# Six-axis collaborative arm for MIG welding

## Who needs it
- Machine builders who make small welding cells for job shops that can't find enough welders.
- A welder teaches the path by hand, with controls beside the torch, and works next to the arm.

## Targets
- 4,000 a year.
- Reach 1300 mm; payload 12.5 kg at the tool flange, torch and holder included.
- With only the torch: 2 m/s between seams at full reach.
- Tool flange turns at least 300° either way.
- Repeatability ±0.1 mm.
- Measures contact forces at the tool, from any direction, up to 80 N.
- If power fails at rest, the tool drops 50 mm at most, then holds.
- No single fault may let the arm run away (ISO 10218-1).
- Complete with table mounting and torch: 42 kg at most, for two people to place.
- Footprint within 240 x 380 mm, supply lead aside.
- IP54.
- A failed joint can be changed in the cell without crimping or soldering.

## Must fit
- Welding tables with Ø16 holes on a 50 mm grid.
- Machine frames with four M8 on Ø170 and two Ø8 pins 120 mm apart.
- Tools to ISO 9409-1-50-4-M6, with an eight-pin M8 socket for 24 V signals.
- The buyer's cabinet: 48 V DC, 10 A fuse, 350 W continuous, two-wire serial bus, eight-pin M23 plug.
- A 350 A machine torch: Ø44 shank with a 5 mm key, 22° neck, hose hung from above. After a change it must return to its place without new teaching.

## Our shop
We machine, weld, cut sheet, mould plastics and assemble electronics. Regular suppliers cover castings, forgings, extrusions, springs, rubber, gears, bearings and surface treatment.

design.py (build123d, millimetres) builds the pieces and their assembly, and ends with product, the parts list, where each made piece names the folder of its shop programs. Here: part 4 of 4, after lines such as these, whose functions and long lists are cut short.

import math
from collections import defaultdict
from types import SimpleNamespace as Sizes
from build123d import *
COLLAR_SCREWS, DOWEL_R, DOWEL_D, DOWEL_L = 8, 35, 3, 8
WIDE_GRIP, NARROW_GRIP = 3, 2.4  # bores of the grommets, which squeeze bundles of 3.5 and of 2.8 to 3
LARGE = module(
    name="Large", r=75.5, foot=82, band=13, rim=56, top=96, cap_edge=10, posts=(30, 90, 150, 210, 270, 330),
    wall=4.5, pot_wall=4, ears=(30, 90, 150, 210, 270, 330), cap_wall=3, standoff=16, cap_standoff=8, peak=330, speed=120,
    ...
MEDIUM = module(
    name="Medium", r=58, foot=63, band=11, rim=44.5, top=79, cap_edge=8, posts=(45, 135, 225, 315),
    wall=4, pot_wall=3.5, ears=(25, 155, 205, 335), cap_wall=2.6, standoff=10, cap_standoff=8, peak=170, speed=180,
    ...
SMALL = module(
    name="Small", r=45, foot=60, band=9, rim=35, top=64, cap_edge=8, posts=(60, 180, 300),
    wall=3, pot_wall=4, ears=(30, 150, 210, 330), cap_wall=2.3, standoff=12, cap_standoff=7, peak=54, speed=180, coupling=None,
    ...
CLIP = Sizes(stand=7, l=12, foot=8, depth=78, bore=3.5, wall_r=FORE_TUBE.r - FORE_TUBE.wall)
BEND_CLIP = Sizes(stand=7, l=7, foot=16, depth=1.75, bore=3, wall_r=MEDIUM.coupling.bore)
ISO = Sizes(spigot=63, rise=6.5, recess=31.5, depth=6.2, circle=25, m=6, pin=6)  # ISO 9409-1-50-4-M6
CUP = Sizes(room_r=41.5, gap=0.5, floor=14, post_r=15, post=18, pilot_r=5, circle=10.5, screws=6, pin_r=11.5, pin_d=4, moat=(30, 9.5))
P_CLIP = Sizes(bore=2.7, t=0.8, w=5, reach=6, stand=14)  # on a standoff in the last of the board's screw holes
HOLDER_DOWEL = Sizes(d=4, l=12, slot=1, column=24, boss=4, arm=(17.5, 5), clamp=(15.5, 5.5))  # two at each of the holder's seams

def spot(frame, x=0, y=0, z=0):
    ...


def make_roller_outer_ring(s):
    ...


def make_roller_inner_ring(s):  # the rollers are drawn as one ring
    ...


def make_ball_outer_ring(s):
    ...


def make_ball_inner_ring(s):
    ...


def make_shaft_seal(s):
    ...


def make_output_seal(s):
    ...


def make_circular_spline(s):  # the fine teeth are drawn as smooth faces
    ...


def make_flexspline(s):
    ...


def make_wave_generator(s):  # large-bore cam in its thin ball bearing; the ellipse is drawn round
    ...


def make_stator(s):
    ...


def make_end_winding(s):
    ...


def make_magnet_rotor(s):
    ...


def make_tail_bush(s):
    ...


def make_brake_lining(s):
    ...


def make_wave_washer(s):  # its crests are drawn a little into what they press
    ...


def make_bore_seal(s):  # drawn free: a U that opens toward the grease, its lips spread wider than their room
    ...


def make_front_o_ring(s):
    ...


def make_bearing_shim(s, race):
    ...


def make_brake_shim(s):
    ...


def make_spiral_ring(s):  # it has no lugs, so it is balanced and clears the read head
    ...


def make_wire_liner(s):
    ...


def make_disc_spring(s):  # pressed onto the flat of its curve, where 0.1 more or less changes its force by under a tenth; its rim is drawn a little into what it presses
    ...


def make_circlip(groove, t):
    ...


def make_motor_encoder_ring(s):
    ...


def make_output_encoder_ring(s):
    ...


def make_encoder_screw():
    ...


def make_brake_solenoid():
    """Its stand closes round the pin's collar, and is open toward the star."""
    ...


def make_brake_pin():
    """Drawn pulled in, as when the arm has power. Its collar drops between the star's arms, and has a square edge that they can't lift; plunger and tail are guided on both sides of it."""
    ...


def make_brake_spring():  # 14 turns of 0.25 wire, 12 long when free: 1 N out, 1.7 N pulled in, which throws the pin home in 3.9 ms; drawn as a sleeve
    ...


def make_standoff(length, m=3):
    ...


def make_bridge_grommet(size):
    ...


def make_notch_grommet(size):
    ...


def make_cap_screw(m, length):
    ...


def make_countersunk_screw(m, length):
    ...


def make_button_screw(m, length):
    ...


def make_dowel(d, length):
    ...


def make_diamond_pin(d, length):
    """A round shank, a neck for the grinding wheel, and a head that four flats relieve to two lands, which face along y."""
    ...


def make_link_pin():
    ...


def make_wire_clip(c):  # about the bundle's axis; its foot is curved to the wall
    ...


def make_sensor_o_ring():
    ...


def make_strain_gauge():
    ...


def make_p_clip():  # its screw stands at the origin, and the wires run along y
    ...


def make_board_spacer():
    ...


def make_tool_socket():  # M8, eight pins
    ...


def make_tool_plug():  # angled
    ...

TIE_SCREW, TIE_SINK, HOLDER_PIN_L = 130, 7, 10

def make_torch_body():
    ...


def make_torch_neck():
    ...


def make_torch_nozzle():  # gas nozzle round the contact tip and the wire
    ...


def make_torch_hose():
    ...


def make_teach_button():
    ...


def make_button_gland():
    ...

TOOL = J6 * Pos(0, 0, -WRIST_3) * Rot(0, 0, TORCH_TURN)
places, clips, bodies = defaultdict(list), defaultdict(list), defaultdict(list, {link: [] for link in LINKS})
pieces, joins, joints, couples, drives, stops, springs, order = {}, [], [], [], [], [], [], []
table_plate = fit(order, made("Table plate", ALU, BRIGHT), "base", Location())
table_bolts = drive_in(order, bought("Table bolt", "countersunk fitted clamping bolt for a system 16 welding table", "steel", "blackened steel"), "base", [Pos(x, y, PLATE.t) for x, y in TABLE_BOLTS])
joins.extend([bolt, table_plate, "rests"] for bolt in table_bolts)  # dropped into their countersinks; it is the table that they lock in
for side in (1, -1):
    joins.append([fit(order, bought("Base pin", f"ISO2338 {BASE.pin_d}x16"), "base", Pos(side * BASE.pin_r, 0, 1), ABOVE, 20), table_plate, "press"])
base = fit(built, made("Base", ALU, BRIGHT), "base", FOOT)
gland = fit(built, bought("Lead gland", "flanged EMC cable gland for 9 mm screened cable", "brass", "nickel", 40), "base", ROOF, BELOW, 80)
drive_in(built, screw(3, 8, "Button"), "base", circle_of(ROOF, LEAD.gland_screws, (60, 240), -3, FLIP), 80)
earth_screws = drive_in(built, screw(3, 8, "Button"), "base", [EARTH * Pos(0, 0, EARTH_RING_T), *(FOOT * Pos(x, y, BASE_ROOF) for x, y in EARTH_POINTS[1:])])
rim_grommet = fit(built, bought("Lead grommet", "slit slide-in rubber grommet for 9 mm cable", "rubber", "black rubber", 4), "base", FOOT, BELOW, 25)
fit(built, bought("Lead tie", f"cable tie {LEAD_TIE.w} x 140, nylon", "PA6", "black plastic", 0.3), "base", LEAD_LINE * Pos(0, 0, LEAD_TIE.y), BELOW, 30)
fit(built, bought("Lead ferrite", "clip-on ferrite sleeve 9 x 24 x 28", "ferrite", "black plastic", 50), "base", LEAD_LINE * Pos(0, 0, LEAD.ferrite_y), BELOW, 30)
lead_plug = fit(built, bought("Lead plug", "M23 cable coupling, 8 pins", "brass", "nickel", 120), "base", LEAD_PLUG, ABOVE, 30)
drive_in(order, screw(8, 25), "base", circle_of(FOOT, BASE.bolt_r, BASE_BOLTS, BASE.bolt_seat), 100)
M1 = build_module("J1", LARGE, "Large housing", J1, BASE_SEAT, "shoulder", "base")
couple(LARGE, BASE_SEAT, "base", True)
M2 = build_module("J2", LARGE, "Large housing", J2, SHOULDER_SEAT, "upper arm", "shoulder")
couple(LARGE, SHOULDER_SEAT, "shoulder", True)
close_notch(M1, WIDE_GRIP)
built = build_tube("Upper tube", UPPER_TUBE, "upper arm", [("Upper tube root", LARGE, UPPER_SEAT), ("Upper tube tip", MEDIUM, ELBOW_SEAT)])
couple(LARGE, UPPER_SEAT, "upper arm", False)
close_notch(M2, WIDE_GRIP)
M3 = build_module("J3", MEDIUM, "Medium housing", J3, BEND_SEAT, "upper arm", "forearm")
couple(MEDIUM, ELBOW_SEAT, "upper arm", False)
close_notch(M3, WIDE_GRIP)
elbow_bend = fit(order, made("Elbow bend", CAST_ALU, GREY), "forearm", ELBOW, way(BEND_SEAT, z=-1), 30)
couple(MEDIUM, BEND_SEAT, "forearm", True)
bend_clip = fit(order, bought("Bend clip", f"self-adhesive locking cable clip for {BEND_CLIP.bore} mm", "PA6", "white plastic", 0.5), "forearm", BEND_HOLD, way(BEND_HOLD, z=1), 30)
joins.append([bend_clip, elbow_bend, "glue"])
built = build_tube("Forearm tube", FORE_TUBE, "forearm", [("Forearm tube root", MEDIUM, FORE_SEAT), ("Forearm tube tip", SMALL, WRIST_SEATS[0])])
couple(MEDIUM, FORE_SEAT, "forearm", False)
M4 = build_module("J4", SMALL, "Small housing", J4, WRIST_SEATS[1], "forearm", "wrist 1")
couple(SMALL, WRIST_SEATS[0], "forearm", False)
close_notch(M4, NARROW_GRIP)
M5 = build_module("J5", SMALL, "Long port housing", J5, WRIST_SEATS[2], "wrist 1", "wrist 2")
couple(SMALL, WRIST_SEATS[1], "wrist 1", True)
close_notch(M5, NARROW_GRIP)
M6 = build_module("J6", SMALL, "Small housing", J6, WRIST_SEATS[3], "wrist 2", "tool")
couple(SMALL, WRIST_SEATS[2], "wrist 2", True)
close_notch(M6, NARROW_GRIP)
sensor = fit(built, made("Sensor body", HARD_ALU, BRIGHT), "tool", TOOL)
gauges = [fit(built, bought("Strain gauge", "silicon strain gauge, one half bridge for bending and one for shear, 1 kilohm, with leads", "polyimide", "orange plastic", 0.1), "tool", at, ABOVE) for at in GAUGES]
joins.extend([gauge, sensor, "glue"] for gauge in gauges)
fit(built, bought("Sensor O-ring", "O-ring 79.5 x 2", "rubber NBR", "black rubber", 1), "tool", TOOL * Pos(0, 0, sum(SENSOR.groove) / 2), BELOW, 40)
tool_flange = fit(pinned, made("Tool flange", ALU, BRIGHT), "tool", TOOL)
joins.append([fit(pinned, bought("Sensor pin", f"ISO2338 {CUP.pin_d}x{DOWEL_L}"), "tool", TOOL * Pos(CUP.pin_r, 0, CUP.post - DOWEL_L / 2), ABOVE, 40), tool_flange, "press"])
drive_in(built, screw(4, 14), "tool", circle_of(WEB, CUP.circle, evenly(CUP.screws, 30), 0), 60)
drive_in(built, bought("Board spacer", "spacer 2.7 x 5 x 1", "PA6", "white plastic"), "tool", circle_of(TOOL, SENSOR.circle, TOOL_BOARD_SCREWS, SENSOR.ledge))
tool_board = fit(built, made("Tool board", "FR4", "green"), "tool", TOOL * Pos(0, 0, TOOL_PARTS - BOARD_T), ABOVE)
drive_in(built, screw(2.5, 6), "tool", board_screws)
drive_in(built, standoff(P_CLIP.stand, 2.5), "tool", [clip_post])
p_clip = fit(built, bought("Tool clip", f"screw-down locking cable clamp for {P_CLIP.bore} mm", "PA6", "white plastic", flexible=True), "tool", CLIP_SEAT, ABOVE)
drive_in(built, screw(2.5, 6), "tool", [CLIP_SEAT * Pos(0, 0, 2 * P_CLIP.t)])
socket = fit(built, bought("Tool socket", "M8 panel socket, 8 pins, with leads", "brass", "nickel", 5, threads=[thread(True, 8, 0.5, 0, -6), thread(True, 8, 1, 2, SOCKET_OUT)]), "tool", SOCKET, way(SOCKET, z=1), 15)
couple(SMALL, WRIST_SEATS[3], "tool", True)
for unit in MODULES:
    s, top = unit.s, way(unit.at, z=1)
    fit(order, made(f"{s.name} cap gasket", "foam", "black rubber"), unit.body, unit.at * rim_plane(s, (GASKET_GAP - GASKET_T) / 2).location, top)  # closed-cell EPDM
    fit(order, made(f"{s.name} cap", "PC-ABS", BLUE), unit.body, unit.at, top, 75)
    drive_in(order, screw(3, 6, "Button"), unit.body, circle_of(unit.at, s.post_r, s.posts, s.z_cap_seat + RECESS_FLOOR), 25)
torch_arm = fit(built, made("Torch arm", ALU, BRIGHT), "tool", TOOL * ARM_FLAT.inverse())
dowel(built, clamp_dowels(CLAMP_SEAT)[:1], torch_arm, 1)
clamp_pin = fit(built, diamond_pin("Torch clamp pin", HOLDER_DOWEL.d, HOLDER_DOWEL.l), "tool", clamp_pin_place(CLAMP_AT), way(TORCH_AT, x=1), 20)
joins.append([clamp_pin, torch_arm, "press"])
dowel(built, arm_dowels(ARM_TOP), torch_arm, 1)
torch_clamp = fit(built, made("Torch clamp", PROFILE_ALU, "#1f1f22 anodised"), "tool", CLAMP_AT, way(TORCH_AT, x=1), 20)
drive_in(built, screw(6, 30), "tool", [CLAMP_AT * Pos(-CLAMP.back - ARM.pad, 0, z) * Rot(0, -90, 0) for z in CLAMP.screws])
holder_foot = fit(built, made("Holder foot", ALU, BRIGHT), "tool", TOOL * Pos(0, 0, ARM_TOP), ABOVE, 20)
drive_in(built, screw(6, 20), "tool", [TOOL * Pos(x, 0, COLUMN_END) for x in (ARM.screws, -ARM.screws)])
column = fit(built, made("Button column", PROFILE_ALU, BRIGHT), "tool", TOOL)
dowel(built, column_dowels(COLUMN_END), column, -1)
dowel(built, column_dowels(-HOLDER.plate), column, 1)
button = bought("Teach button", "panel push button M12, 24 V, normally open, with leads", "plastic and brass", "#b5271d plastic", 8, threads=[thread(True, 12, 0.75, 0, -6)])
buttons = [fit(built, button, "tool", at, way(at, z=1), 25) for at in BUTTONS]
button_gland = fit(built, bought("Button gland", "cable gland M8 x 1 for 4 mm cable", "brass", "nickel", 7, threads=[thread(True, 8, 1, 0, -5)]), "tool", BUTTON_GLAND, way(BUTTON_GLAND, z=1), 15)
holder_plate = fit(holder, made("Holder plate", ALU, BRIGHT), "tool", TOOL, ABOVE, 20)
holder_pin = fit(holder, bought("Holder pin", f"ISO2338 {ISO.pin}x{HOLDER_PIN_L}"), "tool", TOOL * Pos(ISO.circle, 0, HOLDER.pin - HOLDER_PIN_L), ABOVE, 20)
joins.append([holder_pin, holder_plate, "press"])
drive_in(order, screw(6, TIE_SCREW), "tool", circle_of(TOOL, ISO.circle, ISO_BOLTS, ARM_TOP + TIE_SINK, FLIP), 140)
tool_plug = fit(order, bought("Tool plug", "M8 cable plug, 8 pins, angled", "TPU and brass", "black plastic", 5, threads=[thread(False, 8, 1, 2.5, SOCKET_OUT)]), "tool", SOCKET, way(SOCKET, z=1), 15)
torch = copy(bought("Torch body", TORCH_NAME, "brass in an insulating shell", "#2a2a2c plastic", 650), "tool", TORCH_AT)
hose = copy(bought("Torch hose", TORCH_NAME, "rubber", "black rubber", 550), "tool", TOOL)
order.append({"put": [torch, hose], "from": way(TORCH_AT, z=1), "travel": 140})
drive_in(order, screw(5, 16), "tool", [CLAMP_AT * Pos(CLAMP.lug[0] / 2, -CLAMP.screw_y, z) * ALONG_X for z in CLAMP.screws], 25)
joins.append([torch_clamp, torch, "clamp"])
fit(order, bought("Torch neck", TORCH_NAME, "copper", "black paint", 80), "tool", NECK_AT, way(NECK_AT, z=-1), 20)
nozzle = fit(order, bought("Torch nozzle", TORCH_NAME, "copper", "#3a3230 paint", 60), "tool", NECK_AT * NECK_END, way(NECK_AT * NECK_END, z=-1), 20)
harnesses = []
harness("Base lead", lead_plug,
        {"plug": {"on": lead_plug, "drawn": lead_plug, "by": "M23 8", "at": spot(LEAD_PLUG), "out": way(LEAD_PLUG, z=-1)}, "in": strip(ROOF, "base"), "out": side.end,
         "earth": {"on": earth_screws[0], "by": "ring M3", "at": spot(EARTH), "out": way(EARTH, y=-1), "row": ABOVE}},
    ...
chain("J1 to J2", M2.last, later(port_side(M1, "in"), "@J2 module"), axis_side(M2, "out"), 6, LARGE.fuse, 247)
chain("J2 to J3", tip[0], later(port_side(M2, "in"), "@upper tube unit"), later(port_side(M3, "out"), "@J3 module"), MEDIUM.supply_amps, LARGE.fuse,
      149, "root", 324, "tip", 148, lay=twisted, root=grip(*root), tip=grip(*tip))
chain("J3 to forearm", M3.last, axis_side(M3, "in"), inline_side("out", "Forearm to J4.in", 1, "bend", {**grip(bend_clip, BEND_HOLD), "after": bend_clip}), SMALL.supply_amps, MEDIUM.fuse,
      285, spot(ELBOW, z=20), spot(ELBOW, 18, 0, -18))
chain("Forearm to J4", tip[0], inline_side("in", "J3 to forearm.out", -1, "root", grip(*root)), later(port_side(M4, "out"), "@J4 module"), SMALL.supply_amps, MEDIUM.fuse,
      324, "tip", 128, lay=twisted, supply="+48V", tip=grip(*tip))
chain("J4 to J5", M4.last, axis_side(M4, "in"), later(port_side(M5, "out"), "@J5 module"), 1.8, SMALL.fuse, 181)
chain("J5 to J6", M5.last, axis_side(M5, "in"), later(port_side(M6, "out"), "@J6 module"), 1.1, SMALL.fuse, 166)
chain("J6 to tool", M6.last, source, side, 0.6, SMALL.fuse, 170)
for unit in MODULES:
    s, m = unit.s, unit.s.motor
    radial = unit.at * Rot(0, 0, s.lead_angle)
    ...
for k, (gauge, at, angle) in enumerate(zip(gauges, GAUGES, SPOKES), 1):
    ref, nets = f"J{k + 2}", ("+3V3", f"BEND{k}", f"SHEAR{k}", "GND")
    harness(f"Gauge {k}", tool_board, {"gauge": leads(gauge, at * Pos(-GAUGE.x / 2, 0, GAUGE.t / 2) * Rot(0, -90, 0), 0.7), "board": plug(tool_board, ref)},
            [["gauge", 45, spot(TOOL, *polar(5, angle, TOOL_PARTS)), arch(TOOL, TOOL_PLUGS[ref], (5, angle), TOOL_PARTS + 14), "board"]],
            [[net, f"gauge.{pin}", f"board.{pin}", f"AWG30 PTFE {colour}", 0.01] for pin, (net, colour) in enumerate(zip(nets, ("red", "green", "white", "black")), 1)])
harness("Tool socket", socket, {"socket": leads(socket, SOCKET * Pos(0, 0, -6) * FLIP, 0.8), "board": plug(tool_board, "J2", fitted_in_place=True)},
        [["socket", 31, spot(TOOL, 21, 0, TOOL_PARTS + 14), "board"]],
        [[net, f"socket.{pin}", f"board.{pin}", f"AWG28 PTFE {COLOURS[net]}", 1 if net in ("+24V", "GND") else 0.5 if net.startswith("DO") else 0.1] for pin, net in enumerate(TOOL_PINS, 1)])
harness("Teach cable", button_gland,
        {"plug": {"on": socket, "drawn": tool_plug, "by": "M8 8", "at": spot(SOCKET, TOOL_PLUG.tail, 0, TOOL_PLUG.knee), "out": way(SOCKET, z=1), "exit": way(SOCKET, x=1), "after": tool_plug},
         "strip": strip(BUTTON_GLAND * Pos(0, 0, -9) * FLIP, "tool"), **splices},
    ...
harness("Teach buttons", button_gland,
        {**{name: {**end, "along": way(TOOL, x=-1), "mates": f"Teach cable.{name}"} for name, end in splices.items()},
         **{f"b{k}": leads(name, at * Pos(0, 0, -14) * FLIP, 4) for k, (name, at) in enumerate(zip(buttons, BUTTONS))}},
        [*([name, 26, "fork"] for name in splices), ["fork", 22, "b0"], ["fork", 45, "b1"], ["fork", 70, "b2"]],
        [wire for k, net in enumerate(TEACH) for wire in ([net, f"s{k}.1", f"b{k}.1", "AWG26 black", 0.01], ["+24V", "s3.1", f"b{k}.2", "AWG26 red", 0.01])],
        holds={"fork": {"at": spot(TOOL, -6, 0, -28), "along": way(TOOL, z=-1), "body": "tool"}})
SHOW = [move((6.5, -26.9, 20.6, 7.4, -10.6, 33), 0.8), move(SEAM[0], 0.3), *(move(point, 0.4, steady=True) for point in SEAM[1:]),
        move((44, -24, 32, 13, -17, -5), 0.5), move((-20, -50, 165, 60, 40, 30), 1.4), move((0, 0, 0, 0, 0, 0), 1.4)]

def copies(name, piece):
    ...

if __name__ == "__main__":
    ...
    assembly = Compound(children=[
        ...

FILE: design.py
        *copies("Large outer shim", make_bearing_shim(LARGE, 0)),  # Large outer shim
        *copies("Large inner shim", make_bearing_shim(LARGE, 1)),  # Large inner shim
        *copies("Large brake shim", make_brake_shim(LARGE)),  # Large brake shim
        *copies("Large cup pin", make_diamond_pin(*LARGE.gear.pin)),  # Large cup pin
        *copies("Large wire liner", make_wire_liner(LARGE)),  # Large wire liner
        *copies("Large motor stator", make_stator(LARGE)),  # Large motor stator
        *copies("Large motor winding", make_end_winding(LARGE)),  # Large motor winding
        *copies("Large motor rotor", make_magnet_rotor(LARGE)),  # Large motor rotor
        *copies("Large tail bush", make_tail_bush(LARGE)),  # Large tail bush
        *copies("Large ball bearing outer ring", make_ball_outer_ring(LARGE)),  # Large ball bearing outer ring
        *copies("Large ball bearing inner ring", make_ball_inner_ring(LARGE)),  # Large ball bearing inner ring
        *copies("Large wave generator", make_wave_generator(LARGE)),  # Large wave generator
        *copies("Large gear circlip", make_circlip(LARGE.cam_groove, LARGE.circlip_t)),  # Large gear circlip
        *copies("Large circular spline", make_circular_spline(LARGE)),  # Large circular spline
        *copies("Large output seal", make_output_seal(LARGE)),  # Large output seal
        *copies("Large roller bearing outer ring", make_roller_outer_ring(LARGE)),  # Large roller bearing outer ring
        *copies("Large roller bearing inner ring", make_roller_inner_ring(LARGE)),  # Large roller bearing inner ring
        *copies("Large flexspline", make_flexspline(LARGE)),  # Large flexspline
        *copies("Large brake lining", make_brake_lining(LARGE)),  # Large brake lining
        *copies("Large disc spring", make_disc_spring(LARGE)),  # Large disc spring
        *copies("Large brake circlip", make_spiral_ring(LARGE)),  # Large brake circlip
        *copies("Brake solenoid", make_brake_solenoid()),  # Brake solenoid
        *copies("Brake pin", make_brake_pin()),  # Brake pin
        *copies("Brake spring", make_brake_spring()),  # Brake spring
        *copies("Large motor encoder ring", make_motor_encoder_ring(LARGE)),  # Large motor encoder ring
        *copies("Notch grommet", make_notch_grommet(WIDE_GRIP)),  # Notch grommet
        *copies("Narrow notch grommet", make_notch_grommet(NARROW_GRIP)),  # Narrow notch grommet
        *copies("Standoff 10", make_standoff(MEDIUM.standoff)),  # Standoff 10
        *copies("Large output encoder ring", make_output_encoder_ring(LARGE)),  # Large output encoder ring
        *copies("Bridge grommet", make_bridge_grommet(WIDE_GRIP)),  # Bridge grommet
        *copies("Narrow bridge grommet", make_bridge_grommet(NARROW_GRIP)),  # Narrow bridge grommet
        *copies("Standoff 16", make_standoff(LARGE.standoff)),  # Standoff 16
        *copies("Standoff 14", make_standoff(P_CLIP.stand, 2.5)),  # Standoff 14
        *copies("Wire clip", make_wire_clip(CLIP)),  # Wire clip
        *copies("Bend clip", make_wire_clip(BEND_CLIP)),  # Bend clip
        *copies("Tool clip", make_p_clip()),  # Tool clip
        *copies("Link pin", make_link_pin()),  # Link pin
        *copies("Medium shaft seal", make_shaft_seal(MEDIUM)),  # Medium shaft seal
        *copies("Medium wave washer", make_wave_washer(MEDIUM)),  # Medium wave washer
        *copies("Medium bore seal", make_bore_seal(MEDIUM)),  # Medium bore seal
        *copies("Medium front O-ring", make_front_o_ring(MEDIUM)),  # Medium front O-ring
        *copies("Medium outer shim", make_bearing_shim(MEDIUM, 0)),  # Medium outer shim
        *copies("Medium inner shim", make_bearing_shim(MEDIUM, 1)),  # Medium inner shim
        *copies("Medium brake shim", make_brake_shim(MEDIUM)),  # Medium brake shim
        *copies("Medium cup pin", make_diamond_pin(*MEDIUM.gear.pin)),  # Medium cup pin
        *copies("Medium wire liner", make_wire_liner(MEDIUM)),  # Medium wire liner
        *copies("Medium motor stator", make_stator(MEDIUM)),  # Medium motor stator
        *copies("Medium motor winding", make_end_winding(MEDIUM)),  # Medium motor winding
        *copies("Medium motor rotor", make_magnet_rotor(MEDIUM)),  # Medium motor rotor
        *copies("Medium tail bush", make_tail_bush(MEDIUM)),  # Medium tail bush
        *copies("Medium ball bearing outer ring", make_ball_outer_ring(MEDIUM)),  # Medium ball bearing outer ring
        *copies("Medium ball bearing inner ring", make_ball_inner_ring(MEDIUM)),  # Medium ball bearing inner ring
        *copies("Medium wave generator", make_wave_generator(MEDIUM)),  # Medium wave generator
        *copies("Medium gear circlip", make_circlip(MEDIUM.cam_groove, MEDIUM.circlip_t)),  # Medium gear circlip
        *copies("Medium circular spline", make_circular_spline(MEDIUM)),  # Medium circular spline
        *copies("Medium output seal", make_output_seal(MEDIUM)),  # Medium output seal
        *copies("Medium roller bearing outer ring", make_roller_outer_ring(MEDIUM)),  # Medium roller bearing outer ring
        *copies("Medium roller bearing inner ring", make_roller_inner_ring(MEDIUM)),  # Medium roller bearing inner ring
        *copies("Medium flexspline", make_flexspline(MEDIUM)),  # Medium flexspline
        *copies("Medium brake lining", make_brake_lining(MEDIUM)),  # Medium brake lining
        *copies("Medium disc spring", make_disc_spring(MEDIUM)),  # Medium disc spring
        *copies("Medium brake circlip", make_spiral_ring(MEDIUM)),  # Medium brake circlip
        *copies("Medium motor encoder ring", make_motor_encoder_ring(MEDIUM)),  # Medium motor encoder ring
        *copies("Medium output encoder ring", make_output_encoder_ring(MEDIUM)),  # Medium output encoder ring
        *copies("Standoff 8", make_standoff(MEDIUM.cap_standoff)),  # Standoff 8
        *copies("Standoff 12", make_standoff(SMALL.standoff)),  # Standoff 12
        *copies("Standoff 7", make_standoff(SMALL.cap_standoff)),  # Standoff 7
        *copies("Clocking pin", make_dowel(DOWEL_D, DOWEL_L)),  # Clocking pin
        *copies("Small shaft seal", make_shaft_seal(SMALL)),  # Small shaft seal
        *copies("Small wave washer", make_wave_washer(SMALL)),  # Small wave washer
        *copies("Small bore seal", make_bore_seal(SMALL)),  # Small bore seal
        *copies("Small front O-ring", make_front_o_ring(SMALL)),  # Small front O-ring
        *copies("Small outer shim", make_bearing_shim(SMALL, 0)),  # Small outer shim
        *copies("Small inner shim", make_bearing_shim(SMALL, 1)),  # Small inner shim
        *copies("Small brake shim", make_brake_shim(SMALL)),  # Small brake shim
        *copies("Small cup pin", make_diamond_pin(*SMALL.gear.pin)),  # Small cup pin
        *copies("Small wire liner", make_wire_liner(SMALL)),  # Small wire liner
        *copies("Small motor stator", make_stator(SMALL)),  # Small motor stator
        *copies("Small motor winding", make_end_winding(SMALL)),  # Small motor winding
        *copies("Small motor rotor", make_magnet_rotor(SMALL)),  # Small motor rotor
        *copies("Small tail bush", make_tail_bush(SMALL)),  # Small tail bush
        *copies("Small ball bearing outer ring", make_ball_outer_ring(SMALL)),  # Small ball bearing outer ring
        *copies("Small ball bearing inner ring", make_ball_inner_ring(SMALL)),  # Small ball bearing inner ring
        *copies("Small wave generator", make_wave_generator(SMALL)),  # Small wave generator
        *copies("Small gear circlip", make_circlip(SMALL.cam_groove, SMALL.circlip_t)),  # Small gear circlip
        *copies("Small circular spline", make_circular_spline(SMALL)),  # Small circular spline
        *copies("Small output seal", make_output_seal(SMALL)),  # Small output seal
        *copies("Small roller bearing outer ring", make_roller_outer_ring(SMALL)),  # Small roller bearing outer ring
        *copies("Small roller bearing inner ring", make_roller_inner_ring(SMALL)),  # Small roller bearing inner ring
        *copies("Small flexspline", make_flexspline(SMALL)),  # Small flexspline
        *copies("Small brake lining", make_brake_lining(SMALL)),  # Small brake lining
        *copies("Small disc spring", make_disc_spring(SMALL)),  # Small disc spring
        *copies("Small brake circlip", make_spiral_ring(SMALL)),  # Small brake circlip
        *copies("Small motor encoder ring", make_motor_encoder_ring(SMALL)),  # Small motor encoder ring

        *copies("Small output encoder ring", make_output_encoder_ring(SMALL)),  # Small output encoder ring
        *copies("Strain gauge", make_strain_gauge()),  # Strain gauge
        *copies("Sensor O-ring", make_sensor_o_ring()),  # Sensor O-ring
        *copies("Sensor pin", make_dowel(CUP.pin_d, DOWEL_L)),  # Sensor pin
        *copies("Board spacer", make_board_spacer()),  # Board spacer
        *copies("Tool socket", make_tool_socket()),  # Tool socket
        *copies("Holder pin", make_dowel(ISO.pin, HOLDER_PIN_L)),  # Holder pin
        *copies("Holder dowel", make_dowel(HOLDER_DOWEL.d, HOLDER_DOWEL.l)),  # Holder dowel
        *copies("Torch clamp pin", make_diamond_pin(HOLDER_DOWEL.d, HOLDER_DOWEL.l)),  # Torch clamp pin
        *copies("Teach button", make_teach_button()),  # Teach button
        *copies("Button gland", make_button_gland()),  # Button gland
        *copies("Tool plug", make_tool_plug()),  # Tool plug
        *copies("Torch body", make_torch_body()),  # Torch body
        *copies("Torch hose", make_torch_hose()),  # Torch hose
        *copies("Torch neck", make_torch_neck()),  # Torch neck
        *copies("Torch nozzle", make_torch_nozzle()),  # Torch nozzle
        *copies("Button screw M3x6", make_button_screw(3, 6)),  # Button screw M3x6
        *copies("Button screw M3x8", make_button_screw(3, 8)),  # Button screw M3x8
        *copies("Cap screw M2.5x6", make_cap_screw(2.5, 6)),  # Cap screw M2.5x6
        *copies("Cap screw M2.5x8", make_cap_screw(2.5, 8)),  # Cap screw M2.5x8
        *copies("Cap screw M3x10", make_cap_screw(3, 10)),  # Cap screw M3x10
        *copies("Cap screw M3x12", make_cap_screw(3, 12)),  # Cap screw M3x12
        *copies("Cap screw M3x6", make_cap_screw(3, 6)),  # Cap screw M3x6
        *copies("Cap screw M3x8", make_cap_screw(3, 8)),  # Cap screw M3x8
        *copies("Cap screw M4x12", make_cap_screw(4, 12)),  # Cap screw M4x12
        *copies("Cap screw M4x14", make_cap_screw(4, 14)),  # Cap screw M4x14
        *copies("Cap screw M4x16", make_cap_screw(4, 16)),  # Cap screw M4x16
        *copies("Cap screw M4x20", make_cap_screw(4, 20)),  # Cap screw M4x20
        *copies("Cap screw M5x14", make_cap_screw(5, 14)),  # Cap screw M5x14
        *copies("Cap screw M5x16", make_cap_screw(5, 16)),  # Cap screw M5x16
        *copies("Cap screw M5x22", make_cap_screw(5, 22)),  # Cap screw M5x22
        *copies("Cap screw M5x25", make_cap_screw(5, 25)),  # Cap screw M5x25
        *copies("Cap screw M6x130", make_cap_screw(6, 130)),  # Cap screw M6x130
        *copies("Cap screw M6x16", make_cap_screw(6, 16)),  # Cap screw M6x16
        *copies("Cap screw M6x20", make_cap_screw(6, 20)),  # Cap screw M6x20
        *copies("Cap screw M6x30", make_cap_screw(6, 30)),  # Cap screw M6x30
        *copies("Cap screw M8x18", make_cap_screw(8, 18)),  # Cap screw M8x18
        *copies("Cap screw M8x25", make_cap_screw(8, 25)),  # Cap screw M8x25
        *copies("Countersunk screw M3x10", make_countersunk_screw(3, 10)),  # Countersunk screw M3x10
        *copies("Countersunk screw M3x8", make_countersunk_screw(3, 8)),  # Countersunk screw M3x8
        *copies("Countersunk screw M4x12", make_countersunk_screw(4, 12)),  # Countersunk screw M4x12
        *copies("Encoder screw", make_encoder_screw()),  # Encoder screw
    ])

    product = {
        "name": "Collaborative welding robot arm",
        "yearly": 4000,
        "pieces": pieces, "bodies": dict(bodies), "joins": joins, "joints": joints, "stops": stops, "couples": couples, "springs": springs, "drives": drives,
        "tools": [{"on": tool_flange, "at": spot(TOOL), "payload_kg": 12.5}],  # the flange's rating, of which holder and torch take 2.3 kg
        "harnesses": harnesses,
        "order": order,
        "stands": False, "mounted": [table_plate],
        "show": SHOW,
        "spec": {"grams": 33500 + 1800 + 2300,
                 "volts": 48, "watts": 350, "ip": 54, "mates": [[base, "PCD 170"], [tool_flange, "PCD 50"]]},
    }
